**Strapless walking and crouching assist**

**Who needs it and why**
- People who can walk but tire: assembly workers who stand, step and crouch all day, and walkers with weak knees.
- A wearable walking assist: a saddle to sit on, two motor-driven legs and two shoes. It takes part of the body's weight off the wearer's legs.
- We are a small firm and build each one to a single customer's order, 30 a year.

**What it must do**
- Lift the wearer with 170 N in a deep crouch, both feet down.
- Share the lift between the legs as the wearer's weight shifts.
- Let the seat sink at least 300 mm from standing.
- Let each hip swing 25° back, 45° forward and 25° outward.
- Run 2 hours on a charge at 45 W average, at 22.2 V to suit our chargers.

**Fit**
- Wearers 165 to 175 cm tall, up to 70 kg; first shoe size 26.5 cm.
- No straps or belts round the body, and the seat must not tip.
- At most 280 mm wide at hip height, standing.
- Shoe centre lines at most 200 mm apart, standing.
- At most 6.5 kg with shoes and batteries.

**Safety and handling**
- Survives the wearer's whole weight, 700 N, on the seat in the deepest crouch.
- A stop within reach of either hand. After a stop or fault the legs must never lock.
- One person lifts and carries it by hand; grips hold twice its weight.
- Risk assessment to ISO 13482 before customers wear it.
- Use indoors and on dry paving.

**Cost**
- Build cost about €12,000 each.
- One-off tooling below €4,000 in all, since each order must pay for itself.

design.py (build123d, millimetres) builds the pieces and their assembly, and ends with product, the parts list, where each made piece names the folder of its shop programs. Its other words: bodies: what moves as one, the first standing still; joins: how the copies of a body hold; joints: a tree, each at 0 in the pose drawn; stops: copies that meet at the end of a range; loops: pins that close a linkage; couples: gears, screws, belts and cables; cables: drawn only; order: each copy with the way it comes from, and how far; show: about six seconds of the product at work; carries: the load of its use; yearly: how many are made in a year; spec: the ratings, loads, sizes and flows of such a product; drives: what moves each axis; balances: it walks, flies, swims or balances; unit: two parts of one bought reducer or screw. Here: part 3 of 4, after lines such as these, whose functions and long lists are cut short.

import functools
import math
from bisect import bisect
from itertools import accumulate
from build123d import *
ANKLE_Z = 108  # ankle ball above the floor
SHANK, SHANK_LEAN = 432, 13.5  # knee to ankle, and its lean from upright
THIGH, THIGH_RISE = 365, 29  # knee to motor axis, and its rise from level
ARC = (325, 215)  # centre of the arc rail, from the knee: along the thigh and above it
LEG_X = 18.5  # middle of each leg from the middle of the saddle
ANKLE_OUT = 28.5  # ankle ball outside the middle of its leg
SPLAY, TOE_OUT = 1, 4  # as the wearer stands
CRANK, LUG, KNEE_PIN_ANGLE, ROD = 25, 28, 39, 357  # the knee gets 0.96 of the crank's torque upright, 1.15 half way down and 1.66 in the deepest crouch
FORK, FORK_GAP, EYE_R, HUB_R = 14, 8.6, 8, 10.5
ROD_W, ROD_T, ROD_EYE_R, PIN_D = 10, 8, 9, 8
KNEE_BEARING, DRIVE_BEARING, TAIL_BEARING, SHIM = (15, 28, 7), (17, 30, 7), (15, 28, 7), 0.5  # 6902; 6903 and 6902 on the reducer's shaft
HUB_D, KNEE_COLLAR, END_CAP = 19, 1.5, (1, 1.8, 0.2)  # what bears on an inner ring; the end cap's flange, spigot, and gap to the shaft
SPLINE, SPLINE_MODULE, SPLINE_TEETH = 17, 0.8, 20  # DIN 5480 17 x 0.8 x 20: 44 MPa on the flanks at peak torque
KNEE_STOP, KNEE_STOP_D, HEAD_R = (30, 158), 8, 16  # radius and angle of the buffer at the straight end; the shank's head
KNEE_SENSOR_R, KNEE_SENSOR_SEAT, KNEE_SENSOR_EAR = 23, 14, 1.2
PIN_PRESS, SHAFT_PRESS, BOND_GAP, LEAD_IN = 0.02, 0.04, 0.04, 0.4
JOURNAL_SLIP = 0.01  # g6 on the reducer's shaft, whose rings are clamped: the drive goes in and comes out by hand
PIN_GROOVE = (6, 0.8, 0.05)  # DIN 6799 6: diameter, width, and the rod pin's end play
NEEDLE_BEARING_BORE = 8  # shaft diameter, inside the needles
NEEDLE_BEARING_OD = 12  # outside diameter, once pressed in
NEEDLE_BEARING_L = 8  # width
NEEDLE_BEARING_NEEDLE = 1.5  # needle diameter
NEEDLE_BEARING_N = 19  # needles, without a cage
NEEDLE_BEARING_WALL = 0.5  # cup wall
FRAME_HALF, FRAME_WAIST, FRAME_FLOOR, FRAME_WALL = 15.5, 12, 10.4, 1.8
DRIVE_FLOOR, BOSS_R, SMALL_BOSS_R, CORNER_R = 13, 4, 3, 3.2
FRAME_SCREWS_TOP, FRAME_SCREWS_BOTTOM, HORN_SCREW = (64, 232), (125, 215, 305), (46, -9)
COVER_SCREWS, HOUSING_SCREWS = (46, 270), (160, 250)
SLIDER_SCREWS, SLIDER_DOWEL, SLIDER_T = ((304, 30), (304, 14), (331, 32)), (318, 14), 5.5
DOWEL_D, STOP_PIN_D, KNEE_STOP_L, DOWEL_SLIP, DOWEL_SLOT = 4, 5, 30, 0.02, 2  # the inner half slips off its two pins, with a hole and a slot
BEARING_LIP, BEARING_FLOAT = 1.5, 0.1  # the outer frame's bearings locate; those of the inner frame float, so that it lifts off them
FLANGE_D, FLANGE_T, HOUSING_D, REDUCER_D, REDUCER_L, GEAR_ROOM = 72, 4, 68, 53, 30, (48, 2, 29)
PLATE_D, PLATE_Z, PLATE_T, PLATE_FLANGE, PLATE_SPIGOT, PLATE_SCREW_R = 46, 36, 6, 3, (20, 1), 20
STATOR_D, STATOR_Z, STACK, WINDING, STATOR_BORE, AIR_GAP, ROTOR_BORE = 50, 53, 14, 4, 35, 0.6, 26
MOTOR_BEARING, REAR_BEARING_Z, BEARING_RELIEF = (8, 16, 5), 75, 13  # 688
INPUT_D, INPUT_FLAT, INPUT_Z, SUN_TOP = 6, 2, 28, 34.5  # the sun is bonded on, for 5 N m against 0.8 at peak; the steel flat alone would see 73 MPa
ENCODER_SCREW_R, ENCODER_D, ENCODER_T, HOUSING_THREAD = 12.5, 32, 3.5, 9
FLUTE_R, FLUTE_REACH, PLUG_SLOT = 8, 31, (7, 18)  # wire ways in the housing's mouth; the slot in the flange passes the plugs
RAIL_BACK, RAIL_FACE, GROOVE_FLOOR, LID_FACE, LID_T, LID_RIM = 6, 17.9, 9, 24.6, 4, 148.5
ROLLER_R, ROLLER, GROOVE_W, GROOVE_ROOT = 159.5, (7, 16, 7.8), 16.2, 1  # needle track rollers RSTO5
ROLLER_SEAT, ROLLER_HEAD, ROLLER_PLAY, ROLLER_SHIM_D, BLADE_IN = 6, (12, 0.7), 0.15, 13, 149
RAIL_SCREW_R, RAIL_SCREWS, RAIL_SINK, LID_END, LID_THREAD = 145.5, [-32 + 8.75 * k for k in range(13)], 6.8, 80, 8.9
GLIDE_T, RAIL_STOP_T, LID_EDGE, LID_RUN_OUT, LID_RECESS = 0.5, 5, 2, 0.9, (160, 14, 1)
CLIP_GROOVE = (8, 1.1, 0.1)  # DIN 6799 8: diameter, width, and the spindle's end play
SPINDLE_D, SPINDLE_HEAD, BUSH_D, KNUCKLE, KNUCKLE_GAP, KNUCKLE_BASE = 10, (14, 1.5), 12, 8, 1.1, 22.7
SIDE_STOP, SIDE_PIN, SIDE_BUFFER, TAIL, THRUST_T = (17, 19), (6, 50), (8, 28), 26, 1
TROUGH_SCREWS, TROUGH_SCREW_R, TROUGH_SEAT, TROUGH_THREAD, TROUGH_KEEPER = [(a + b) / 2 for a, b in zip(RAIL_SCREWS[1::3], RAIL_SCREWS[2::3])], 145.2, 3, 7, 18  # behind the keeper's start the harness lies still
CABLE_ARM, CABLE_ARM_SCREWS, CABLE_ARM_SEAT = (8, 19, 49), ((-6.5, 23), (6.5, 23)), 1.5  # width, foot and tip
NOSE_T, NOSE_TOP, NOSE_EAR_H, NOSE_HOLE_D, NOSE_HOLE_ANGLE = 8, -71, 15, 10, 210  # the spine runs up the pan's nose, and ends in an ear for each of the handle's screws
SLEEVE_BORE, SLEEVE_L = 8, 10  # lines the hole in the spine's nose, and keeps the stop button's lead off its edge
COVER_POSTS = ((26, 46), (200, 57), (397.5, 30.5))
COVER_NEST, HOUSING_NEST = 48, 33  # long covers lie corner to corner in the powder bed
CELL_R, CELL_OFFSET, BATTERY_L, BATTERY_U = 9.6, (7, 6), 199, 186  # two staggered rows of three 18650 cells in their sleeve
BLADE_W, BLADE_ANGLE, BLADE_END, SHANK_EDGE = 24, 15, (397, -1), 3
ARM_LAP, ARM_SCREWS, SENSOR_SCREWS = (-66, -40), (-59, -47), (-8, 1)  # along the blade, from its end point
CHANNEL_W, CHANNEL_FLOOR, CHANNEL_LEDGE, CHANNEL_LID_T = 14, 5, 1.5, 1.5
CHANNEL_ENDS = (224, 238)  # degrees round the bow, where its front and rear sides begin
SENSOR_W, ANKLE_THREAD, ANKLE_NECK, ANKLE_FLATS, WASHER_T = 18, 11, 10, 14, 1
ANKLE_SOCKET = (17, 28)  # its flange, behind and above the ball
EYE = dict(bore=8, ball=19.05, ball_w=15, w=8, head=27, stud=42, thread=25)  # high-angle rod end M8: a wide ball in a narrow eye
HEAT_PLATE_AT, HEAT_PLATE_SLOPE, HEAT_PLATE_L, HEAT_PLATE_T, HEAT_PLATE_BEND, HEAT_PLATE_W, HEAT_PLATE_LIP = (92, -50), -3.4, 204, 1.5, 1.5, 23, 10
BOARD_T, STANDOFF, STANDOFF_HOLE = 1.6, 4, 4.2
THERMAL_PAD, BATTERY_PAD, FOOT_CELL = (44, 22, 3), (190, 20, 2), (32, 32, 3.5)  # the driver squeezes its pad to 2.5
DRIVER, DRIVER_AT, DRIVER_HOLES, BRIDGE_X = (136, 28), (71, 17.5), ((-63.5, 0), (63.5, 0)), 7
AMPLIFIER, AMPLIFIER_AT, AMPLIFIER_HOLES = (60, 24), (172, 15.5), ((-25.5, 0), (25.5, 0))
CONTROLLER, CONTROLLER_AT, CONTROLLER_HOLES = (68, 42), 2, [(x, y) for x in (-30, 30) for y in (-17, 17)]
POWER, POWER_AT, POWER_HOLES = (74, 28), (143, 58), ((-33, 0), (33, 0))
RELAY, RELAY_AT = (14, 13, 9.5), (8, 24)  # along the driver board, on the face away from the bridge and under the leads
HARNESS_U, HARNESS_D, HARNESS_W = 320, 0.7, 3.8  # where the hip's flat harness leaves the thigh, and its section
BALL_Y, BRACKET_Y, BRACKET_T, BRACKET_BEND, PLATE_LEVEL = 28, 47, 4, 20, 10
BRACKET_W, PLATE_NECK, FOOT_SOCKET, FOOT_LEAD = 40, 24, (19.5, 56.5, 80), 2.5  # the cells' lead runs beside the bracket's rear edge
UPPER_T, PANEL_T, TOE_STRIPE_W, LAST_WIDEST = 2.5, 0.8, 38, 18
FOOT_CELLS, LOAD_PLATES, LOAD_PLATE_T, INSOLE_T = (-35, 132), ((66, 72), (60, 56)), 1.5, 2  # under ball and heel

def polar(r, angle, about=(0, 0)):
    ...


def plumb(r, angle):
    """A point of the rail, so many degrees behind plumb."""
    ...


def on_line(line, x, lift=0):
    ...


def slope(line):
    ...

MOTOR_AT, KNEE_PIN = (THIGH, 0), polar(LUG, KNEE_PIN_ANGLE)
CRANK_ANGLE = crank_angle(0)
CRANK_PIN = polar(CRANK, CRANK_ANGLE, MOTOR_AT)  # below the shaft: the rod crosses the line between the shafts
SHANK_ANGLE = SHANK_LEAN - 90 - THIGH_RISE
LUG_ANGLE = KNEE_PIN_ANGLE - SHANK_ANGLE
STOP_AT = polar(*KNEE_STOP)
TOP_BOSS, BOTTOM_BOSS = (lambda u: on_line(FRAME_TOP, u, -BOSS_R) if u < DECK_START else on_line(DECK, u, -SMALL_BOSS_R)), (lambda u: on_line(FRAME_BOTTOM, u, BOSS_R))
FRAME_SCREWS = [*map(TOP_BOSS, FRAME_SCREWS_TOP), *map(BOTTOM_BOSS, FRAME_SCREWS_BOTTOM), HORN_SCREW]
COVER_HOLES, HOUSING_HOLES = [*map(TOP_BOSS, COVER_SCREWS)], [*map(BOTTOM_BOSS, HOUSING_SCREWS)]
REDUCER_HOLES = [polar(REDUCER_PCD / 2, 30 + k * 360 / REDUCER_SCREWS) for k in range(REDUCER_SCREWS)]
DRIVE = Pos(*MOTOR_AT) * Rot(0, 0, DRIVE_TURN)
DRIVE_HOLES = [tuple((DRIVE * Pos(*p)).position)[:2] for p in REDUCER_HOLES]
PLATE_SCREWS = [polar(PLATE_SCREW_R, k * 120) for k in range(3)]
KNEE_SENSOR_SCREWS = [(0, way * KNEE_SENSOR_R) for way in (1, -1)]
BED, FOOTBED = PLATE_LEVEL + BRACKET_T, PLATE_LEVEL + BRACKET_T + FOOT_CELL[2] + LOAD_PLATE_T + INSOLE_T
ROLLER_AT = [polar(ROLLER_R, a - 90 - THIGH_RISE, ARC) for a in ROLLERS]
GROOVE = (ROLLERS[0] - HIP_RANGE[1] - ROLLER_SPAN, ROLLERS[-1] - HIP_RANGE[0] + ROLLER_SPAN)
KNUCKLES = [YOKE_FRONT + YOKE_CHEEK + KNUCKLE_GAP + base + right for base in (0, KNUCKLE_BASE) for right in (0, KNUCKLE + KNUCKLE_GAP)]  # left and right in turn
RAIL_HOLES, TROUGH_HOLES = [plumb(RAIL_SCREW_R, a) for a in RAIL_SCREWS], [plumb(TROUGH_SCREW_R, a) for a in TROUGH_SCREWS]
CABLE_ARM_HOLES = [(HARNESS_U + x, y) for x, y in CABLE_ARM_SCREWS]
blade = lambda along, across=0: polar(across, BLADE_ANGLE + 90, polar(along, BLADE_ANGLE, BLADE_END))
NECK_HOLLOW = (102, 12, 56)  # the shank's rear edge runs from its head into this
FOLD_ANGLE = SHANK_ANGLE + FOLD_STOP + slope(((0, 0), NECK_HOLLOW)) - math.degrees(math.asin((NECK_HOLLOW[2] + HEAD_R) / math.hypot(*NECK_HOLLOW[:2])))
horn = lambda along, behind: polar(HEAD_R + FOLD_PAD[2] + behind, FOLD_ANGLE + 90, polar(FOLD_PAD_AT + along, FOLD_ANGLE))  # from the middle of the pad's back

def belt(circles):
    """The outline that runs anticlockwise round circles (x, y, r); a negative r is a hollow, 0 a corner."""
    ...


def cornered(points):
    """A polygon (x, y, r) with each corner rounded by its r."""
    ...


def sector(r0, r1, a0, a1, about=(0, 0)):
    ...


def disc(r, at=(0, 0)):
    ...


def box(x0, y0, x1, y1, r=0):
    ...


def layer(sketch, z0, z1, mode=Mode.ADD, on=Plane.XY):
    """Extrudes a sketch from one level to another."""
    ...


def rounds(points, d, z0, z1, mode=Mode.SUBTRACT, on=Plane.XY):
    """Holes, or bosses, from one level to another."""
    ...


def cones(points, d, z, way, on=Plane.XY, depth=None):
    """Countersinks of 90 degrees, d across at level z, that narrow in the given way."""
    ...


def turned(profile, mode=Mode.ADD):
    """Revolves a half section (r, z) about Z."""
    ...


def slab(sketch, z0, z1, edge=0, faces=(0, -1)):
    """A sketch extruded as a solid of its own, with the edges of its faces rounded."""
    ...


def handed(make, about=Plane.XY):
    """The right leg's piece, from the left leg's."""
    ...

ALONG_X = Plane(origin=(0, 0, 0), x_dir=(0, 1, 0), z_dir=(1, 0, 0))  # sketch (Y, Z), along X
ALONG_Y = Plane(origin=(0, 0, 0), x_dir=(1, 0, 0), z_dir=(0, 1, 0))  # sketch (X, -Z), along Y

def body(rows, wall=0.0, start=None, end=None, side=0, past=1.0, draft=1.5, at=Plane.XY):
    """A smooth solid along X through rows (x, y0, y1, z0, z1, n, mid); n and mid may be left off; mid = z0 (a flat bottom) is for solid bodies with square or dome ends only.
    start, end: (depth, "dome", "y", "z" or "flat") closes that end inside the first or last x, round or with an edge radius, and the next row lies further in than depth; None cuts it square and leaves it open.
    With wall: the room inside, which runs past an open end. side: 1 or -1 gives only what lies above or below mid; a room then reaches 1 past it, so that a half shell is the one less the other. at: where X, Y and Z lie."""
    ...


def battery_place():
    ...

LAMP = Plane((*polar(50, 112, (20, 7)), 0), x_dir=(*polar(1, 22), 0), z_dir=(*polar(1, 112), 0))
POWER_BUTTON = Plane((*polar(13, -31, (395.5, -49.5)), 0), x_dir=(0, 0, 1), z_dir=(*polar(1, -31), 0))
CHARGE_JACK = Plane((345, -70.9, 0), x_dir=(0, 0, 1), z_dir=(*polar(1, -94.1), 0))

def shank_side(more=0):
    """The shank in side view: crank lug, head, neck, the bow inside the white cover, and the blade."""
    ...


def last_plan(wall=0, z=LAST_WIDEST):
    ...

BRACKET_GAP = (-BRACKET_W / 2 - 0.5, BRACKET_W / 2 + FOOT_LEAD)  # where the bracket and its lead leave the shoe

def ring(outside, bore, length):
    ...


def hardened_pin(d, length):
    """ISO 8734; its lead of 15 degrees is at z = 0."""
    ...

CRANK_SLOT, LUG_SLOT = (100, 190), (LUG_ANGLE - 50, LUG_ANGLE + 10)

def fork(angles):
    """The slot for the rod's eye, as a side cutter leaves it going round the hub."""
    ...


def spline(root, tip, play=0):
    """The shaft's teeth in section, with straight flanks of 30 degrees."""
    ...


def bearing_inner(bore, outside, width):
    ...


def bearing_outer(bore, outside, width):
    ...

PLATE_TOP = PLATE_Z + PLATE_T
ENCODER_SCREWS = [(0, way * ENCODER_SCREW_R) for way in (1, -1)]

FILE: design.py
def make_reducer():
    """The ring gear's case, with a pilot at each side of its flange and a seat for the bearing plate. Its stages are 10 and 7 to 1; the last has
    three planets of module 0.5, 14 wide and case-hardened, with 200 MPa at the roots and 860 on the flanks at rated torque."""
    pilot, r, (room, floor, roof), recess = DRIVE_BEARING[1] / 2 - BEARING_LIP - 0.03, REDUCER_D / 2 - 0.02, GEAR_ROOM, PLATE_Z - PLATE_SPIGOT[1] - 0.2
    with BuildPart() as case:
        turned([(11.5, -0.9), (pilot - 0.3, -0.9), (pilot, -0.6), (pilot, 0), (FLANGE_D / 2, 0), (FLANGE_D / 2, FLANGE_T - 0.8), (FLANGE_D / 2 - 0.8, FLANGE_T), (r, FLANGE_T), (r, REDUCER_L - 0.6), (r - 0.6, REDUCER_L),
                (PLATE_D / 2, REDUCER_L), (PLATE_D / 2, PLATE_Z), (PLATE_SPIGOT[0] / 2, PLATE_Z), (PLATE_SPIGOT[0] / 2, recess), (7, recess), (7, roof), (room / 2, roof), (room / 2, floor), (11.5, floor)])
        rounds(REDUCER_HOLES, 4.5, -2, FLANGE_T)
        rounds(PLATE_SCREWS, 3, REDUCER_L, PLATE_Z)
        layer(box(-r - PLUG_SLOT[0], -PLUG_SLOT[1] / 2, 0, PLUG_SLOT[1] / 2, 4) - disc(r), 0, FLANGE_T, Mode.SUBTRACT)
    return case.part


TAIL_FACE = FORK / 2 + SHIM + TAIL_BEARING[2]
OUTPUT_TIP, OUTPUT_THREAD = END_CAP[1] + END_CAP[2] - TAIL_FACE - FRAME_HALF, 13


def make_end_cap():
    """Its flange bears on the tail bearing's inner ring, at z = 0."""
    (flange, spigot, _), r = END_CAP, TAIL_BEARING[0] / 2 - 0.03
    with BuildPart() as cap:
        turned([(2.25, -spigot), (r - 0.3, -spigot), (r, 0.3 - spigot), (r, 0), (HUB_D / 2, 0), (HUB_D / 2, flange), (4.5, flange), (2.25, flange - 2.25)])
    return cap.part


def make_reducer_output():
    """The planet carrier and its splined shaft, which slips into the thigh frame's two bearings. A screw in its end draws its shoulder, both inner rings and the crank together."""
    big, small, tip, (room, floor, _) = (DRIVE_BEARING[0] - JOURNAL_SLIP) / 2, (TAIL_BEARING[0] - JOURNAL_SLIP) / 2, OUTPUT_TIP, GEAR_ROOM
    near, far = FORK / 2 + SHIM + 0.2 - FRAME_HALF, -FORK / 2 - FRAME_HALF
    with BuildPart() as carrier:
        turned([(0, tip), (small - 0.4, tip), (small, tip + 0.4), (small, near), (big, near), (big, -1), (10.5, -1), (10.5, floor + 0.1), (room / 2 - 0.1, floor + 0.1), (room / 2 - 0.1, INPUT_Z - 1.5), (0, INPUT_Z - 1.5)])
        layer(cornered(spline(SPLINE - 2.2 * SPLINE_MODULE, SPLINE - 0.2 * SPLINE_MODULE)), far, near)
        rounds([(0, 0)], 4, tip, tip + OUTPUT_THREAD)
    return carrier.part


def make_reducer_input():
    with BuildPart() as sun:
        rounds([(0, 0)], 13.8, INPUT_Z - 1, SUN_TOP, Mode.ADD)
        layer(disc(INPUT_D / 2) - box(INPUT_FLAT, -5, 5, 5), INPUT_Z - 0.5, 40, Mode.SUBTRACT)
    return sun.part


# ---- Shank and ankle
def shank_channel():
    """Lightens the shank from its inner side, and carries the sensors' cables. Under the white cover it widens with the bow, whose walls take 93 MPa at peak torque."""
    half, (*centre, r) = CHANNEL_W / 2, NECK_HOLLOW
    rear, (front_end, rear_end) = r + BLADE_W / 2 - half, CHANNEL_ENDS
    return belt([(100, -7, 60 + half), (*blade(-200, 100 - BLADE_W / 2), 100 - BLADE_W / 2 + half), (*blade(-82), half), (*blade(-205, BLADE_W / 2 + 100), half - BLADE_W / 2 - 100),
                 (*centre, -rear), (*polar(rear + half, rear_end, centre), half), (*polar(60, front_end, (100, -7)), half)])


COLLAR_SEAT = FORK / 2 + SHIM - KNEE_COLLAR

def make_shank_left():
    with BuildPart() as shank:
        add(slab(shank_side(), -FORK / 2, FORK / 2, SHANK_EDGE))
        fork(LUG_SLOT)
        layer(shank_channel(), -FORK, CHANNEL_FLOOR, Mode.SUBTRACT)
        layer(channel_lid_side(0.1), -FORK, CHANNEL_LID_T - FORK / 2, Mode.SUBTRACT)  # the lid's rebate
        for ends in (((14, -22), (62, -53)), (blade(-96, 2), blade(-76, 7.5)), (blade(-76, 7.5), blade(-45, 7.5))):  # the cables' grooves, to the knee and to the ankle
            layer(belt([(*p, 2.25) for p in ends]), -FORK, -FORK / 2 + 4, Mode.SUBTRACT)
        layer(cornered([blade(ARM_LAP[0], -20), blade(0, -20), blade(0, 20), blade(ARM_LAP[0], 20)]), 0, FORK, Mode.SUBTRACT)  # half lap for the ankle arm
        rounds([(0, 0)], HUB_D + 0.4, COLLAR_SEAT, FORK)
        for at, d, mouth in (((0, 0), KNEE_BEARING[0], COLLAR_SEAT), (polar(LUG, LUG_ANGLE), PIN_D, FORK / 2)):
            rounds([at], d, -FORK, FORK)
            cones([at], d + 2 * LEAD_IN, mouth, -1, depth=LEAD_IN)
        rounds(map(blade, ARM_SCREWS), 4, -FORK, FORK)
    return shank.part


make_shank_right = handed(make_shank_left)


def channel_lid_side(more=0):
    return belt([(*blade(a), CHANNEL_W / 2 + CHANNEL_LEDGE - 0.1 + more) for a in (-195, -82)])


def make_channel_lid():
    with BuildPart() as lid:
        layer(channel_lid_side(), 0, CHANNEL_LID_T)
    return lid.part


ARM_FACE = ANKLE_OUT - SENSOR_W / 2
ARM_SIDE = [(ARM_LAP[0] + 0.1, 0), (ARM_LAP[1] + 0.1, 0), (ARM_LAP[1] + 0.1, -FORK / 2), (-26, -FORK / 2, 16), (8, 12, 5), (8, ARM_FACE), (-15, ARM_FACE), (-32, FORK / 2, 12), (ARM_LAP[0] + 0.1, FORK / 2)]


def make_ankle_arm():
    """Cranks outward from the shank's blade to the ankle sensor: X along the blade, Y outward."""
    flank = lambda e: e.geom_type == GeomType.CIRCLE or abs((e % 0.5).X) > 0.5 and min(abs(e.center().Y), abs(e.center().Y - ARM_FACE)) > 0.1 or e.center().X > 7.9
    with BuildPart() as arm:
        layer(cornered(ARM_SIDE), -BLADE_W / 2, BLADE_W / 2)
        fillet([e for k in (0, -1) for e in arm.faces().sort_by(Axis.Z)[k].edges() if flank(e)], SHANK_EDGE)
        rounds([(a, 0) for a in ARM_SCREWS], 4.5, -10, 10, on=ALONG_Y)
        cones([(a, 0) for a in ARM_SCREWS], 9, FORK / 2, -1, ALONG_Y)
        rounds([(a, 0) for a in SENSOR_SCREWS], 4, -10, 30, on=ALONG_Y)
    return arm.part


SENSOR_HOLES = [tuple((Rot(0, 0, SHANK_LEAN - 90) * Pos(-SHANK, 0) * Pos(*blade(a))).position)[:2] for a in SENSOR_SCREWS]


def make_ankle_sensor_left():
    """Two-axis force sensor, from the ankle ball; the rod end screws into its underside."""
    with BuildPart() as sensor:
        add(slab(belt([(-6.5, 17, 6), (6.5, 17, 6), (2, 37.5, 7.5), (-12.5, 39.5, 6.5)]), -SENSOR_W / 2, SENSOR_W / 2, 4.5))
        rounds([(ANKLE_SOCKET[1], 0)], 10, 5, ANKLE_SOCKET[0], Mode.ADD, ALONG_X)
        rounds([(ANKLE_SOCKET[1], 0)], 7.1, ANKLE_SOCKET[0] - 12, 30, on=ALONG_X)
        rounds([(0, 0)], EYE["head"] + 1, -10, 10)
        rounds([(0, 0)], EYE["bore"], 0, EYE["stud"] + 1, on=ALONG_Y)
        rounds(SENSOR_HOLES, 4.4, -10, 10)
        rounds(SENSOR_HOLES, 7.4, SENSOR_W / 2 - 4, 10)
    return sensor.part


make_ankle_sensor_right = handed(make_ankle_sensor_left)


def make_ankle_eye():
    with BuildPart() as eye:
        add(slab(disc(EYE["head"] / 2), -EYE["w"] / 2, EYE["w"] / 2, 1.3))
        rounds([(0, 0)], EYE["bore"], EYE["head"] / 2 - 2, EYE["stud"], Mode.ADD, ALONG_Y)
        Sphere(EYE["ball"] / 2 + 0.03, mode=Mode.SUBTRACT)
    return eye.part


def make_ankle_ball():
    with BuildPart() as ball:
        Sphere(EYE["ball"] / 2)
        Box(30, 30, EYE["ball_w"], mode=Mode.INTERSECT)
        rounds([(0, 0)], EYE["bore"], -10, 10)
    return ball.part


ANKLE_PIN_L = BRACKET_Y - BALL_Y


def make_ankle_pin():
    """From the ball's centre to the bracket. Its neck is slim, so that the eye can tilt; tapped M5 at both ends, with flats for a spanner."""
    r, half, end, neck = EYE["bore"] / 2 - 0.01, EYE["ball_w"] / 2, ANKLE_PIN_L + BRACKET_T - 0.3, ANKLE_NECK / 2
    with BuildPart() as piece:
        turned([(2.5, 0.2 - half), (r - 0.3, 0.2 - half), (r, 0.5 - half), (r, half), (neck, half), (neck, 12), (9, ANKLE_PIN_L - 2), (9, ANKLE_PIN_L), (r, ANKLE_PIN_L), (r, end - 0.3), (r - 0.3, end), (2.5, end),
                (2.5, end - ANKLE_THREAD), (2.1, end - ANKLE_THREAD), (2.1, 0.2 - half + ANKLE_THREAD), (2.5, 0.2 - half + ANKLE_THREAD)])
        Box(ANKLE_FLATS, 60, 60, mode=Mode.INTERSECT)
    return piece.part


# ---- In the shoe
def foot_plate_side(more=0):
    """A pad under each load cell, and a neck between the heel's pad and the bend's root."""
    (ball, heel), half, root, neck = FOOT_CELLS, BRACKET_W / 2, BRACKET_Y - BRACKET_BEND, PLATE_NECK / 2
    waist = lambda x, way: (x, way * (neck + 30), -30)
    circles = [(ball, 0, 20.5), (0, 0, 20.5), waist(2 * half + 10, -1), waist(heel - 34, -1), (heel, 0, 20.5), waist(heel - 34, 1), (half + 13, neck + 13, -13), (half, root, 0), (-half, root, 0), (-half - 5, root - 1.5, -5)]
    plate = belt(circles)
    return offset(plate, more, mode=Mode.PRIVATE) if more else plate


def upright_side(more=0):
    foot, half = BED + BRACKET_BEND, BRACKET_W / 2
    return belt([(-half - more, foot, 0), (half + more, foot, 0), (half - 14, 88, 10 + more), (0, ANKLE_Z, 11 + more), (14 - half, 88, 10 + more)])


def make_foot_bracket_left():
    """Bent from soft sheet, and then hardened to T6. No hole lies between pin and bend: 170 N on the ball give 65 MPa and 1.5 mm of sway, 100 MPa in a side step, and the 470 N of peak torque 185."""
    bend = (BRACKET_Y - BRACKET_BEND, BED + BRACKET_BEND)
    with BuildPart() as bracket:
        layer(foot_plate_side(), PLATE_LEVEL, BED)
        layer(sector(BRACKET_BEND, BRACKET_BEND + BRACKET_T, -90, 0, bend), -BRACKET_W / 2, BRACKET_W / 2, on=ALONG_X)
        layer(upright_side(), -BRACKET_Y - BRACKET_T, -BRACKET_Y, on=Plane.XZ)
        rounds([(0, ANKLE_Z)], EYE["bore"], -60, -40, on=Plane.XZ)
    return bracket.part


def make_bracket_cover_left():
    """The black boss on the shoe's inner side, over the bracket and the foot sensors' lead."""
    rows = [(42, 23, 9), (55, 23.5, 13), (78, 23.5, 16), (100, 20, 15), (113, 15, 12), (119, 9.5, 8), (121, 4, 5)]
    boss = lambda wall: body([(z, wall - half, half - wall, BRACKET_Y - 4, BRACKET_Y + deep - wall, 2.6, BRACKET_Y + 1.5) for z, half, deep in rows if not wall or 50 < z < 115], draft=0, at=Plane((0, 0, 0), x_dir=(0, 0, 1), z_dir=(0, 1, 0)))
    face, (seat, *axis) = BRACKET_Y + BRACKET_T, FOOT_SOCKET
    with BuildPart() as cover:
        add(boss(0))
        add(boss(2) & Plane.XZ * slab(upright_side(-2), -70, -40), mode=Mode.SUBTRACT)
        layer(box(-40, 0, 40, BRACKET_Y), 0, 150, Mode.SUBTRACT)
        rounds([axis], 10, 12, seat, Mode.ADD, ALONG_X)  # for the shoe's socket
        layer(upright_side(0.3), -face, -40, Mode.SUBTRACT, Plane.XZ)
        layer(belt([(10, 60, 2), (BRACKET_W / 2, 40, 2)]), -face - 2.2, -40, Mode.SUBTRACT, Plane.XZ)  # the lead's way round the bracket's edge
        rounds([(0, ANKLE_Z)], 16, -face - 1.3, -40, on=Plane.XZ)  # over the washer
        rounds([axis], 10, seat, 30, on=ALONG_X)
        rounds([axis], 7.2, 0, seat, on=ALONG_X)
    return cover.part


make_foot_bracket_right, make_bracket_cover_right = (handed(make, Plane.XZ) for make in (make_foot_bracket_left, make_bracket_cover_left))


def make_insole():
    with BuildPart() as insole:
        layer(last_plan(UPPER_T + 0.5, BED), 0, INSOLE_T)
    return insole.part


def load_plate_side(k, more=0):
    length, width = LOAD_PLATES[k]
    return box(-length / 2 - more, -width / 2 - more, length / 2 + more, width / 2 + more, 20 + more)


def make_load_plate(k):
    """Lies on its load cell and touches nothing else, so that all that ball or heel puts on it is measured."""
    with BuildPart() as plate:
        layer(load_plate_side(k), 0, LOAD_PLATE_T)
    return plate.part


make_ball_plate, make_heel_plate = functools.partial(make_load_plate, 0), functools.partial(make_load_plate, 1)
LOAD_PLATE_AT = [(FOOT_CELLS[0], -2), (FOOT_CELLS[1], 0)]


def make_shoe_filler():
    """Makes the footbed level round the load plates, and keeps the foot off the cells' leads."""
    root, (front, rear) = BRACKET_Y - BRACKET_BEND, BRACKET_GAP
    with BuildPart() as filler:
        layer(last_plan(UPPER_T + 0.5, BED), 0, top := FOOT_CELL[2] + LOAD_PLATE_T)
        for k, at in enumerate(LOAD_PLATE_AT):
            layer(Pos(*at) * load_plate_side(k, 1), 0, top, Mode.SUBTRACT)
        layer(box(FOOT_CELLS[0], -10, FOOT_CELLS[1], -6), 0, top, Mode.SUBTRACT)
        layer(cornered([(front, 4), (6, 4), (rear, root - 4), (rear, 60), (front, 60), (front, root)]), 0, top, Mode.SUBTRACT)  # the bracket's bend, and the lead to it
    return filler.part


def make_foot_socket():
    """Its flange bears on z = 0."""
    with BuildPart() as socket:
        turned([(0, -12), (3.5, -12), (3.5, 0), (4.5, 0), (4.5, 1), (2.5, 1), (2.5, -6), (0, -6)])
    return socket.part


def make_foot_plug():
    with BuildPart() as plug:
        turned([(0, -6), (2.48, -6), (2.48, 1), (3.5, 1), (3.5, 12), (2, 17), (0, 17)])
    return plug.part


# ---- Electrics
HEAT_PLATE = Pos(*HEAT_PLATE_AT) * Rot(0, 0, HEAT_PLATE_SLOPE)
on_heat_plate = lambda p: tuple((HEAT_PLATE.inverse() * Pos(*p)).position)[:2]
HEAT_PLATE_HOLES = [on_heat_plate(BOTTOM_BOSS(u)) for u in sorted(FRAME_SCREWS_BOTTOM[:2] + HOUSING_SCREWS)]
STANDOFFS = [(at[0] + x, at[1] + y) for at, holes in ((DRIVER_AT, DRIVER_HOLES), (AMPLIFIER_AT, AMPLIFIER_HOLES)) for x, y in holes]


def heat_plate_web():
    foot, top = HEAT_PLATE_T + HEAT_PLATE_BEND, lambda x: on_line((HEAT_PLATE_HOLES[0], HEAT_PLATE_HOLES[-1]), x, 5.5)
    return cornered([(0, foot), (HEAT_PLATE_L, foot), (*top(HEAT_PLATE_L), 4), (*top(0), 4)])


def make_heat_plate_left():
    """A U of sheet that hangs from the thigh frame's inner side, away from the wearer, and carries driver and amplifier."""
    t, r, z0 = HEAT_PLATE_T, HEAT_PLATE_BEND, -FRAME_WAIST - HEAT_PLATE_T
    z1, foot = z0 + HEAT_PLATE_W, t + r
    section = cornered([(foot + 1, z0), (0, z0, foot), (0, z1, foot), (HEAT_PLATE_LIP, z1), (HEAT_PLATE_LIP, z1 - t), (t, z1 - t, r), (t, z0 + t, r), (foot + 1, z0 + t)])
    with BuildPart() as plate:
        layer(heat_plate_web(), z0, z0 + t)
        layer(section, 0, HEAT_PLATE_L, on=ALONG_X)
        rounds(HEAT_PLATE_HOLES, 3.4, z0, z0 + t)
        rounds(STANDOFFS, STANDOFF_HOLE, z0, z0 + t)
    return plate.part


make_heat_plate_right = handed(make_heat_plate_left)


def bare_board(size, holes, d):
    with BuildPart() as board:
        layer(box(-size[0] / 2, -size[1] / 2, size[0] / 2, size[1] / 2, 1.5), 0, BOARD_T)
        rounds(holes, d, 0, BOARD_T)
    return board.part


make_driver_board, make_amplifier_board = functools.partial(bare_board, DRIVER, DRIVER_HOLES, 3.2), functools.partial(bare_board, AMPLIFIER, AMPLIFIER_HOLES, 3.2)
make_controller_board, make_power_board = functools.partial(bare_board, CONTROLLER, CONTROLLER_HOLES, 2.4), functools.partial(bare_board, POWER, POWER_HOLES, 2.4)


def block(size, r=2):
    with BuildPart() as piece:
        layer(box(-size[0] / 2, -size[1] / 2, size[0] / 2, size[1] / 2, r), 0, size[2])
    return piece.part


make_thermal_pad, make_battery_pad = functools.partial(block, THERMAL_PAD), functools.partial(block, BATTERY_PAD)


def make_battery():
    """The protection board lies beside the lower row."""
    up, across = CELL_OFFSET
    with BuildPart() as pack:
        layer(belt([(-up, -across, CELL_R), (up, across, CELL_R), (2 - up - CELL_R, 10, 2)]), -BATTERY_L / 2, BATTERY_L / 2, on=ALONG_X)
    return pack.part


def make_push_button():
    """A 12 mm panel switch with a mushroom head; its bezel bears on z = 0."""
    with BuildPart() as button:
        turned([(0, -13), (5, -13), (5, -9), (6, -9), (6, 0), (7.5, 0), (7.5, 1.5), (4.2, 1.5), (4.2, 4), (9, 4), (9, 7, 2), (0, 8)])
    return button.part


def make_charge_jack():
    with BuildPart() as jack:
        turned([(0, -13), (3.25, -13), (3.25, -8), (4, -8), (4, 0), (5, 0), (5, 2), (2.8, 2), (2.8, -7), (1, -7), (1, 0), (0, 0)])
    return jack.part


# ---- Standard parts
def nut(d, flats, height):
    with BuildPart() as piece:
        with BuildSketch():
            RegularPolygon(flats / 2, 6, major_radius=False)
            Circle(d / 2, mode=Mode.SUBTRACT)
        extrude(amount=height)
    return piece.part


@functools.cache
def make_screw(name):
    """A screw by its standard's name; its origin is the face that bears on the work, or the top of a countersunk head."""
    kind, size = name.split()
    d, length = map(float, size.lstrip("M").split("x"))
    r = d / 2
    shank = [(0, -length), (0.1 * d, -length), (r, 0.8 * d - length)] if kind == "TAPPING" else [(0, -length), (0.78 * r, -length), (r, 0.12 * d - length)]
    head = {"ISO4762": [(r, 0), (0.75 * d + 0.5, 0), (0.75 * d + 0.5, 0.9 * d), (0.65 * d + 0.5, d), (0, d)],
            "ISO7380": [(r, 0), (0.95 * d, 0), (0.95 * d, 0.1 * d), (0.75 * d, 0.36 * d), (0.45 * d, 0.55 * d), (0, 0.55 * d)],
            "ISO10642": [(r, -0.62 * d), (1.12 * d, 0), (0, 0)],
            "TAPPING": [(r, 0), (0.95 * d, 0), (0.95 * d, 0.48 * d), (0.64 * d, 0.82 * d), (0, 0.82 * d)]}[kind]
    with BuildPart() as screw:
        turned(shank + head)
        with BuildSketch(Plane.XY.offset(head[-1][1])):
            if kind == "TAPPING":
                Rectangle(d, 0.2 * d)
                Rectangle(0.2 * d, d)
            else:
                RegularPolygon((0.4 if kind == "ISO4762" else 0.32) * d, 6, major_radius=False)
        extrude(amount=-0.45 * d, mode=Mode.SUBTRACT)
    return screw.part


def e_clip(groove, outside, thickness):
    with BuildPart() as clip:
        layer(disc(outside / 2) - disc(groove / 2) - cornered([(0, -0.41 * groove), (outside, -0.7 * groove), (outside, 0.7 * groove), (0, 0.41 * groove)]), 0, thickness)
    return clip.part


def make_needle_bearing_cup():
    with BuildPart() as cup:
        Cylinder(NEEDLE_BEARING_OD / 2, NEEDLE_BEARING_L)
        fillet(cup.edges().filter_by(GeomType.CIRCLE), 0.8 * NEEDLE_BEARING_WALL)  # drawn and rolled over
        Cylinder(NEEDLE_BEARING_OD / 2 - NEEDLE_BEARING_WALL, NEEDLE_BEARING_L - 2 * NEEDLE_BEARING_WALL, mode=Mode.SUBTRACT)
        Cylinder(NEEDLE_BEARING_BORE / 2 + 0.2 * NEEDLE_BEARING_NEEDLE, NEEDLE_BEARING_L, mode=Mode.SUBTRACT)  # the lips keep the needles in
    return Pos(0, 0, NEEDLE_BEARING_L / 2) * cup.part


def make_needle_bearing_needles():
    middle, room = (NEEDLE_BEARING_BORE + NEEDLE_BEARING_NEEDLE) / 2, NEEDLE_BEARING_L - 2 * NEEDLE_BEARING_WALL
    with BuildPart() as needles:
        Cylinder(middle + 0.2 * NEEDLE_BEARING_NEEDLE, room - 1.2)
        Cylinder(middle - 0.2 * NEEDLE_BEARING_NEEDLE, room, mode=Mode.SUBTRACT)
        with PolarLocations(middle, NEEDLE_BEARING_N):
            Cylinder(NEEDLE_BEARING_NEEDLE / 2 - 0.01, room - 0.4 * NEEDLE_BEARING_NEEDLE - 0.6)
    return Pos(0, 0, NEEDLE_BEARING_L / 2) * needles.part


def make_standoff():
    with BuildPart() as standoff:
        turned([(1.5, 0), (STANDOFF_HOLE / 2, 0), (STANDOFF_HOLE / 2, STANDOFF), (1.5, STANDOFF)])
    return standoff.part


make_knee_bearing_inner_ring, make_knee_bearing_outer_ring = (functools.partial(make, *KNEE_BEARING) for make in (bearing_inner, bearing_outer))
make_output_bearing_inner_ring, make_output_bearing_outer_ring = (functools.partial(make, *DRIVE_BEARING) for make in (bearing_inner, bearing_outer))
make_tail_bearing_inner_ring, make_tail_bearing_outer_ring = (functools.partial(make, *TAIL_BEARING) for make in (bearing_inner, bearing_outer))
make_motor_bearing_inner_ring, make_motor_bearing_outer_ring = (functools.partial(make, *MOTOR_BEARING) for make in (bearing_inner, bearing_outer))
make_roller = functools.partial(ring, ROLLER[1], ROLLER[0], ROLLER[2])
make_roller_shim = functools.partial(ring, ROLLER_SHIM_D, ROLLER[0] + 0.05, GLIDE_T)
make_knee_shim = functools.partial(ring, HUB_D, KNEE_BEARING[0] + 0.05, SHIM)
make_ankle_washer, make_bracket_washer = functools.partial(ring, 10, 5.3, WASHER_T), functools.partial(ring, 15, 5.3, WASHER_T)
make_knee_buffer, make_side_buffer = functools.partial(ring, KNEE_STOP_D, STOP_PIN_D, 20), functools.partial(ring, SIDE_BUFFER[0], SIDE_PIN[0], SIDE_BUFFER[1])
make_spindle_bush, make_thrust_washer = functools.partial(ring, BUSH_D + 0.04, SPINDLE_D + 0.04, KNUCKLE), functools.partial(ring, 16, SPINDLE_D + 0.2, THRUST_T)
make_spindle_clip, make_rod_pin_clip = functools.partial(e_clip, CLIP_GROOVE[0], 16, 1), functools.partial(e_clip, PIN_GROOVE[0], 12, 0.7)
make_knee_stop_pin, make_stop_pin = functools.partial(hardened_pin, STOP_PIN_D, KNEE_STOP_L), functools.partial(hardened_pin, *SIDE_PIN)
make_encoder_ring = functools.partial(ring, 16, 10, 3)
make_foot_load_cell = functools.partial(block, FOOT_CELL, 6)
make_lead_relay = functools.partial(block, RELAY, 1)
make_ankle_socket, make_ankle_plug = make_foot_socket, make_foot_plug
make_lead_sleeve = functools.partial(ring, NOSE_HOLE_D, SLEEVE_BORE, SLEEVE_L)
make_power_button = make_stop_button = make_push_button
make_button_nut, make_jack_nut = functools.partial(nut, 12, 14, 2), functools.partial(nut, 8, 10, 2)


# ---- Where each copy goes, what it is fast to, and in which order it is fitted
SIDE_VIEW = ALONG_X.location
PLACES, BODIES, JOINS = {}, {"saddle": []}, []


def leg_frames(s, centre):
    """Rail, thigh, shank and ankle of the left (1) or right (-1) leg."""
    rail_at = Pos(*centre) * Rot(0, -s * SPLAY, 0) * SIDE_VIEW
    thigh_at = rail_at * Pos(0, 0, s * LEG_X) * Rot(0, 0, THIGH_RISE) * Pos(-ARC[0], -ARC[1])
    shank_at = thigh_at * Rot(0, 0, SHANK_ANGLE)
    return rail_at, thigh_at, shank_at, shank_at * Pos(SHANK, 0, s * ANKLE_OUT) * Rot(0, 0, 90 - SHANK_LEAN)


HANGING = leg_frames(1, (0, 0, 0))[3].position
CENTRE = (0, -HANGING.Y, ANKLE_Z - HANGING.Z)
SADDLE = Pos(*CENTRE) * SIDE_VIEW
FLIP = Rot(180, 0, 0)
point = lambda frame, *p: [round(v, 4) for v in (frame * Pos(*p)).position]
toward = lambda frame, *p: [round(v, 6) for v in ((frame * Pos(*p)).position - frame.position).normalized()]


def fit(piece, body, place, *joins):
    """Sets a copy in its place on a body, with its joins as (other copy, kind); gives the copy's name."""
    PLACES.setdefault(piece, []).append(place)
    copy = f"{piece}-{len(PLACES[piece])}"
    BODIES.setdefault(body, []).append(copy)
    JOINS.extend([copy, other, kind] for other, kind in joins)
    return copy


def put(copies, frame=None, way=(0, 0, 1), travel=30):
    copies = [copies] if isinstance(copies, str) else list(copies)
    return {"put": copies, "from": toward(frame, *way), "travel": travel} if frame else {"put": copies}


def group(name, steps, *way):
    return [{"group": name, "steps": steps}, put("@" + name, *way)]


# Every screw that goes into metal, and each rod end, is set with medium thread lock.
SCREWS = {"Frame screw": "ISO7380 M3x22", "Cover screw": "ISO7380 M3x8", "Rail screw": "ISO10642 M3x20", "Board screw": "ISO7380 M3x5", "Slider screw": "ISO7380 M4x25", "Reducer screw": "ISO4762 M4x14",
          "Sensor screw": "ISO4762 M4x20", "Countersunk screw, thread lock": "ISO10642 M4x14", "Ankle screw, thread lock": "ISO4762 M5x10", "Bracket screw, thread lock": "ISO7380 M5x10", "Shell screw": "TAPPING 2.9x13", "Short shell screw": "TAPPING 2.9x9.5",
          "Small shell screw": "TAPPING 2.2x6.5", "Handle screw": "TAPPING 2.9x19"}


def screws(piece, body, places, travel=30):
    """One step that drives screws whose axes are parallel."""
    return put([fit(piece, body, at) for at in places], places[0], (0, 0, 1), travel)


def bearing(name, places, outer_body, inner_body, seat=None, shaft=None):
    """Its rings are pressed into the seat and onto the shaft that are named, and slip otherwise."""
    return [fit(f"{name} {ring_name} ring", body, places, *[(tight, "press")] * bool(tight)) for ring_name, body, tight in (("outer", outer_body, seat), ("inner", inner_body, shaft))]


def drive_steps(side, motor):
    """Stator and cap are bonded into the housing. Rotor, encoder and reducer go in as one: the reducer is 10 mm deep in its bore when the magnets reach the stator."""
    thigh, rotor, n = f"{side} thigh", f"{side} rotor", 1 if side == "left" else 2
    inward, outward = (motor, (0, 0, -1)), (motor, (0, 0, 1))
    housing, shaft, plate = fit("Motor housing", thigh, motor), fit("Rotor shaft", rotor, motor), fit("Bearing plate", thigh, motor)
    stator = [fit("Stator", thigh, motor, (housing, "glue")), fit("Stator winding", thigh, motor * Pos(0, 0, STATOR_Z + STACK)), fit("Stator winding", thigh, motor * Pos(0, 0, STATOR_Z) * FLIP), fit("Hall board", thigh, motor)]
    rear = motor * Pos(0, 0, REAR_BEARING_Z)
    cartridge = [put(shaft), put(fit("Rotor", rotor, motor, (shaft, "glue")), *inward, 50), put(fit("Encoder ring", rotor, motor * Pos(0, 0, PLATE_TOP + 0.5), (shaft, "glue")), *inward, 25),
                 put(bearing("Motor bearing", rear, thigh, rotor, shaft=shaft), *outward, 10),
                 *group(f"{side} bearing plate", [put(plate), put(bearing("Motor bearing", motor * Pos(0, 0, PLATE_TOP - MOTOR_BEARING[2]), thigh, rotor, plate, shaft), *outward, 10), put(fit("Encoder reader", thigh, motor), *outward, 10),
                                                  screws("Cover screw", thigh, [motor * Pos(*p, PLATE_TOP + ENCODER_T) for p in ENCODER_SCREWS], 12)], *inward, 25),
                 put([fit("Reducer", thigh, motor), fit("Reducer input", rotor, motor, (shaft, "glue")), f"Reducer output-{n}"], *inward, 15), screws("Cover screw", thigh, [motor * Pos(*p, PLATE_Z + PLATE_FLANGE) for p in PLATE_SCREWS], 10)]
    return [put(housing), put(stator, *inward, 75), put(fit("Motor cap", thigh, motor, (housing, "glue")), *outward, 15), put(fit("Wave washer", thigh, rear * Pos(0, 0, MOTOR_BEARING[2])), *inward, 85),
            *group(f"{side} cartridge", cartridge, *inward, 85)]


def shoe_steps(side, s, foot):
    """The bracket carries the foot's two load cells and the ankle pin. The upper comes with its margin open, is pulled over last and footbed, and is wiped in under them; then the sole goes on."""
    body = f"{side} foot"
    inner = lambda x, y, z, way=1: foot * Pos(x, s * y, z) * Rot(-90 * s * way, 0, 0)
    sheet = lambda z, t: foot * Pos(0, 0, z + t * (s < 0)) * (FLIP if s < 0 else Pos())  # the right shoe's lies the other way up
    down, inside, pin_end = (foot, (0, 0, 1)), (foot, (0, s, 0)), BRACKET_Y + BRACKET_T
    sole = fit(f"Sole {side}", body, foot)
    bracket = fit(f"Foot bracket {side}", body, foot, (sole, "glue"))
    cover = fit(f"Bracket cover {side}", body, foot, (bracket, "glue"))
    cells = [fit("Foot load cell", body, foot * Pos(x, 0, BED), (bracket, "glue")) for x in FOOT_CELLS]
    plates = [fit(name, body, foot * Pos(x, s * y, BED + FOOT_CELL[2]), (cell, "glue")) for name, (x, y), cell in zip(("Ball plate", "Heel plate"), LOAD_PLATE_AT, cells)]
    filler = fit("Shoe filler", body, sheet(BED, FOOTBED - INSOLE_T - BED), (bracket, "glue"))
    upper = fit(f"Shoe upper {side}", body, foot, (filler, "glue"), (sole, "glue"))
    insole = fit("Insole", body, sheet(FOOTBED - INSOLE_T, INSOLE_T), (filler, "glue"))
    socket = foot * Pos(FOOT_SOCKET[0], s * FOOT_SOCKET[1], FOOT_SOCKET[2]) * Rot(0, 90, 0)
    return [put(bracket), put(fit("Ankle pin", body, inner(0, BALL_Y, ANKLE_Z)), foot, (0, -s, 0), 10),
            put(fit("Bracket washer", body, inner(0, pin_end, ANKLE_Z)), *inside, 10), screws("Bracket screw, thread lock", body, [inner(0, pin_end + WASHER_T, ANKLE_Z)], 15),
            *group(f"{side} bracket cover", [put(cover), put([fit("Foot socket", body, socket, (cover, "glue")), fit("Foot plug", body, socket)], foot, (1, 0, 0), 20)], *inside, 20),
            put(cells, *down, 10), put(plates, *down, 10), put(filler, *down, 15), put(insole, *down, 15),
            {"put": [upper, fit(f"Instep flap {side}", body, foot), fit(f"Toe panel {side}", body, foot)], "in_place": "opened"}, put(sole, foot, (0, 0, -1), 40)]

def leg_steps(side, s):
    rail_at, thigh_at, shank_at, ankle_at = leg_frames(s, CENTRE)
    rail_body, thigh, shank, crank, rod, foot = (f"{side} {name}" for name in ("rail", "thigh", "shank", "crank", "rod", "foot"))
    at = lambda frame, p, z, way=1: frame * Pos(*p, s * z) * (FLIP if s * way < 0 else Pos())  # z outward; the copy's own Z points outward too, or inward
    outside, inside = (thigh_at, (0, 0, s)), (thigh_at, (0, 0, -s))
    crank_at, motor = thigh_at * Pos(*MOTOR_AT) * Rot(0, 0, CRANK_ANGLE), at(thigh_at * DRIVE, (0, 0), FRAME_HALF)
    rod_at, plate_at = thigh_at * Pos(*KNEE_PIN) * Rot(0, 0, slope((KNEE_PIN, CRANK_PIN))), thigh_at * HEAT_PLATE
    outer, inner = fit(f"Outer frame {side}", thigh, thigh_at), fit(f"Inner frame {side}", thigh, thigh_at)
    link, lever = fit(f"Shank {side}", shank, shank_at), fit("Crank", crank, crank_at * Rot(0, 0, 180))
    shaft = fit("Knee shaft", shank, at(shank_at, (0, 0), 0), (link, "press"))
    fit("Reducer output", crank, at(crank_at, (0, 0), FRAME_HALF))
    bar, slider = fit("Rod", rod, rod_at), fit("Slider", thigh, thigh_at * Pos(0, 0, s * SLIDER_T / 2))
    seat = lambda p, way: at(thigh_at, p, way * (FORK / 2 + SHIM), way)

    # Knee drive, between the frame's halves. The leads to ankle and shoe have a plug at each end: they are laid, never threaded,
    # into the shank's open channel before its lid, and into the inner frame's notch as the frame closes
    needles = [put([fit("Needle bearing cup", rod, place := at(thigh_at, p, -ROD_T / 2), (bar, "press")), fit("Needle bearing needles", rod, place)], *outside, 12) for p in (KNEE_PIN, CRANK_PIN)]
    linkage = [put(link), put(shaft, *outside, 30), put(fit("Channel lid", shank, shank_at * Pos(0, 0, s * (CHANNEL_LID_T - FORK) / 2 - CHANNEL_LID_T / 2), (link, "glue")), *inside, 10),
               *group(f"{side} rod", [put(bar), *needles], thigh_at, (0.5, 1, 0), 40), put(lever, thigh_at, (0, 1, 0), 50),
               put([fit("Rod pin", body, at(thigh_at, p, FORK / 2)) for body, p in ((shank, KNEE_PIN), (crank, CRANK_PIN))], *outside, 20),
               put([fit("Rod pin clip", body, thigh_at * Pos(*p, -s * (FORK / 2 + 0.45) - 0.35)) for body, p in ((shank, KNEE_PIN), (crank, CRANK_PIN))], thigh_at, (-1, 0, 0), 15)]
    pins = [fit("Roller pin", thigh, at(thigh_at, p, 0, -1), (slider, "press")) for p in ROLLER_AT]
    rollers = [step for k, p in enumerate(ROLLER_AT) for step in group(f"{side} roller {k + 1}", [put(pins[k]), put(fit("Roller", thigh, at(thigh_at, p, -GLIDE_T - ROLLER_PLAY / 2, -1)), *outside, 15),
                                                                                                  put(fit("Roller shim", thigh, at(thigh_at, p, 0, -1)), *outside, 8)], *inside, 10)]
    carriage = [put(slider), *[put(fit("Glide pad", thigh, thigh_at * Pos(0, 0, (s * SLIDER_T + way * (SLIDER_T + GLIDE_T) - GLIDE_T) / 2), (slider, "glue")), thigh_at, (0, 0, way), 10) for way in (1, -1)], *rollers]
    dowels = [fit("Knee stop pin", thigh, at(thigh_at, STOP_AT, KNEE_STOP_L / 2, -1), (outer, "press")), fit("Dowel", thigh, at(thigh_at, SLIDER_DOWEL, -FRAME_WAIST), (outer, "press"))]
    pad_at = thigh_at * Plane((*horn(0, 0), 0), x_dir=(*polar(1, FOLD_ANGLE), 0), z_dir=(*polar(1, FOLD_ANGLE - 90), 0)).location
    steps = [put(outer), put(bearing("Knee bearing", seat((0, 0), 1), thigh, shank, outer, shaft), *inside, 20), put(bearing("Output bearing", seat(MOTOR_AT, 1), thigh, crank, outer), *inside, 20),
             put(dowels, *inside, 30), put(fit("Fold pad", thigh, pad_at, (outer, "glue")), *inside, 25),
             *group(f"{side} drive", drive_steps(side, motor), *outside, 40),
             screws("Reducer screw", thigh, [at(thigh_at, p, DRIVE_FLOOR, -1) for p in DRIVE_HOLES]),
             *group(f"{side} linkage", linkage, *inside, 40), put(fit("Knee shim", shank, at(thigh_at, (0, 0), -FORK / 2, -1)), *inside, 12),
             put(bearing("Knee bearing", seat((0, 0), -1), thigh, shank, shaft=shaft), *inside, 12), put(bearing("Tail bearing", seat(MOTOR_AT, -1), thigh, crank), *inside, 12),
             put(fit("End cap", crank, at(thigh_at, MOTOR_AT, -TAIL_FACE, -1)), *inside, 8), screws("Countersunk screw, thread lock", crank, [at(thigh_at, MOTOR_AT, -TAIL_FACE - END_CAP[0] + 0.02, -1)], 20),
             put(fit("Knee buffer", thigh, at(thigh_at, STOP_AT, -10), (dowels[0], "press")), *inside, 30),
             *group(f"{side} slider", carriage, *inside, 30), put(inner, *inside, 30),
             put(fit("Knee magnet", shank, at(shank_at, (0, 0), FORK / 2 + SHIM + KNEE_BEARING[2]), (shaft, "glue")), *outside, 10), put(fit("Knee sensor", thigh, at(thigh_at, (0, 0), 0)), *outside, 10),
             screws("Board screw", thigh, [at(thigh_at, p, KNEE_SENSOR_SEAT + KNEE_SENSOR_EAR) for p in KNEE_SENSOR_SCREWS], 10)]

    # The rail closes round the slider
    track = fit(f"Rail {side}", rail_body, rail_at)
    fingers = KNUCKLES[0::2] if s > 0 else KNUCKLES[1::2]
    bushes = [put(fit("Spindle bush", rail_body, rail_at * ALONG_X.offset(x).location, (track, "press")), rail_at, (way, 0, 0), 12) for x, way in zip(fingers, (-1, 1))]
    stops = [fit("Rail stop", rail_body, rail_at * Pos(*plumb(ROLLER_R, a)) * Rot(0, 0, a + turn) * Pos(0, 0, s * (GROOVE_FLOOR + GROOVE_ROOT + 2.5) - 2.5), (track, "glue")) for a, turn in zip(GROOVE, (180, 0))]
    hip = [*group(f"{side} rail", [put(track), *bushes, put(stops, *outside, 10)], *inside, 20), put(fit(f"Rail lid {side}", rail_body, rail_at), *outside, 30),
           screws("Rail screw", rail_body, [at(rail_at, p, RAIL_BACK + (RAIL_SINK - 6.72) / 2, -1) for p in RAIL_HOLES], 24),
           put(fit("Cable arm", thigh, thigh_at * Pos(HARNESS_U, 0, -s * FRAME_WAIST) * Rot(0, 90 + 90 * s, 0)), *inside, 10),
           screws("Cover screw", thigh, [at(thigh_at, p, -FRAME_WAIST - CABLE_ARM_SEAT, -1) for p in CABLE_ARM_HOLES], 12),
           put(fit(f"Cable trough {side}", rail_body, rail_at), *inside, 10), screws("Cover screw", rail_body, [at(rail_at, p, TROUGH_SEAT, -1) for p in TROUGH_HOLES], 12)]

    # Boards, battery and covers. Every lead is plugged into the boards before the under housing goes on; the lamp's is plugged in at the lamp, once the outer cover is there
    plate = fit(f"Heat plate {side}", thigh, plate_at)
    web = -FRAME_WAIST - HEAT_PLATE_T
    boards = [fit(name, thigh, at(plate_at, p, web + STANDOFF)) for name, p in (("Driver board", DRIVER_AT), ("Amplifier board", AMPLIFIER_AT))]
    relays = [fit("Lead relay", thigh, PLACES["Driver board"][-1] * Pos(x, 0, BOARD_T), (boards[0], "glue")) for x in RELAY_AT]
    electrics = [put(plate), put([fit("Standoff", thigh, at(plate_at, p, web), (plate, "press")) for p in STANDOFFS], *inside, 10),
                 put(fit("Thermal pad", thigh, at(plate_at, (DRIVER_AT[0] + BRIDGE_X + 9, DRIVER_AT[1]), -FRAME_WAIST), (plate, "glue")), plate_at, (0, 1, 0), 50), *group(f"{side} driver", [put(boards[0]), put(relays, *outside, 15)], plate_at, (0, 1, 0), 50), put(boards[1], plate_at, (0, 1, 0), 50),
                 screws("Board screw", thigh, [at(plate_at, p, web + STANDOFF + BOARD_T) for p in STANDOFFS], 10)]
    through_plate = [*map(BOTTOM_BOSS, FRAME_SCREWS_BOTTOM[:2])]
    pack = thigh_at * battery_place()
    pad = fit("Battery pad", thigh, pack * Pos(0, -CELL_OFFSET[0] - CELL_R - BATTERY_PAD[2]) * Rot(-90, 0, 0), (outer, "glue"))
    nested_at = thigh_at * Rot(0, 0, -COVER_NEST)
    housing = [put(fit(f"Under housing {side}", thigh, thigh_at * Rot(0, 0, -HOUSING_NEST)))]
    for name, lock, panel in (("Power button", "Button nut", POWER_BUTTON), ("Charge jack", "Jack nut", CHARGE_JACK)):
        panel = thigh_at * panel.location
        housing += [put(fit(name, thigh, panel * Pos(0, 0, 0.6)), panel, (0, 0, 1), 20), put(fit(lock, thigh, panel * Pos(0, 0, -2) * FLIP), panel, (0, 0, -1), 13)]
    cover = fit(f"Outer cover {side}", thigh, nested_at)
    strip = fit("Front strip", thigh, thigh_at, (cover, "glue"))
    lamp = fit("Lamp", thigh, thigh_at * LAMP.location, (strip, "glue"))
    steps += [screws("Slider screw", thigh, [at(thigh_at, p, -FRAME_WAIST, -1) for p in SLIDER_SCREWS]), *group(f"{side} boards", electrics, plate_at, (0, -1, 0), 50),
              screws("Frame screw", thigh, [at(thigh_at, p, web if p in through_plate else -FRAME_WAIST, -1) for p in FRAME_SCREWS]),
              *hip, put(pad, pack, (0, 1, 0), 20), {"put": [fit("Battery", thigh, pack, (pad, "glue"))], "path": [[3 * v for v in toward(pack, 0, 1, 0)], [40 * v for v in toward(pack, 0, 0, s)]]},
              *group(f"{side} under housing", housing, thigh_at, (0, -1, 0), 70),
              *[screws("Cover screw", thigh, [at(thigh_at, p, way * FRAME_HALF, way) for p in HOUSING_HOLES], 12) for way in (1, -1)],
              *group(f"{side} outer cover", [put(cover), *group(f"{side} strip", [put(strip), put(lamp, thigh_at * LAMP.location, (0, 0, -1), 8)], *inside, 20),
                                             put(fit("Rear strip", thigh, thigh_at, (cover, "glue")), *inside, 20)], *outside, 110),
              put(fit("Lamp plug", thigh, thigh_at * LAMP.location, (lamp, "press")), thigh_at * LAMP.location, (1, 0, 0), 6), put(fit(f"Inner cover {side}", thigh, nested_at), *inside, 30), screws("Shell screw", thigh, [at(thigh_at, p, -4, -1) for p in COVER_POSTS]),
              screws("Cover screw", thigh, [at(thigh_at, p, -FRAME_WAIST - 2.5, -1) for p in COVER_HOLES], 12)]

    # Shank, ankle and shoe
    shins = [fit(name, shank, shank_at, (link, "glue")) for name in ("Shin cover left half", "Shin cover right half")]
    arm_at = shank_at * Pos(*BLADE_END) * Rot(0, 0, BLADE_ANGLE) * Rot(90 * s, 0, 0)
    foot_at = Pos(ankle_at.position.X, 0, 0) * Rot(0, 0, 90 + s * TOE_OUT) * Pos(0, -s * BALL_Y)
    eye, ball = fit("Ankle eye", shank, ankle_at), fit("Ankle ball", foot, foot_at * Pos(0, s * BALL_Y, ANKLE_Z) * Rot(90, 0, 0))
    sensor, socket = fit(f"Ankle sensor {side}", shank, ankle_at), ankle_at * Pos(*ANKLE_SOCKET) * Rot(0, 90, 0)
    ball_face = foot_at * Pos(0, s * (BALL_Y - EYE["ball_w"] / 2), ANKLE_Z) * Rot(90 * s, 0, 0)
    steps += [put(shins[0], shank_at, (0, 0, 1), 25), put(shins[1], shank_at, (0, 0, -1), 25), put(fit("Ankle arm", shank, arm_at), *outside, 20),
              screws("Countersunk screw, thread lock", shank, [at(shank_at, blade(a), FORK / 2) for a in ARM_SCREWS], 20),
              *group(f"{side} ankle sensor", [put(sensor), put([fit("Ankle socket", shank, socket, (sensor, "glue")), fit("Ankle plug", shank, socket)], socket, (0, 0, 1), 20)], *outside, 20),
              screws("Sensor screw", shank, [at(ankle_at, p, SENSOR_W / 2 - 4) for p in SENSOR_HOLES]), put([eye, ball], ankle_at, (0, -1, 0), 35),
              *group(f"{side} shoe", shoe_steps(side, s, foot_at), foot_at, (0, s, 0), 16), put(fit("Ankle washer", foot, ball_face), ball_face, (0, 0, 1), 10), screws("Ankle screw, thread lock", foot, [ball_face * Pos(0, 0, WASHER_T)], 12)]
    return steps
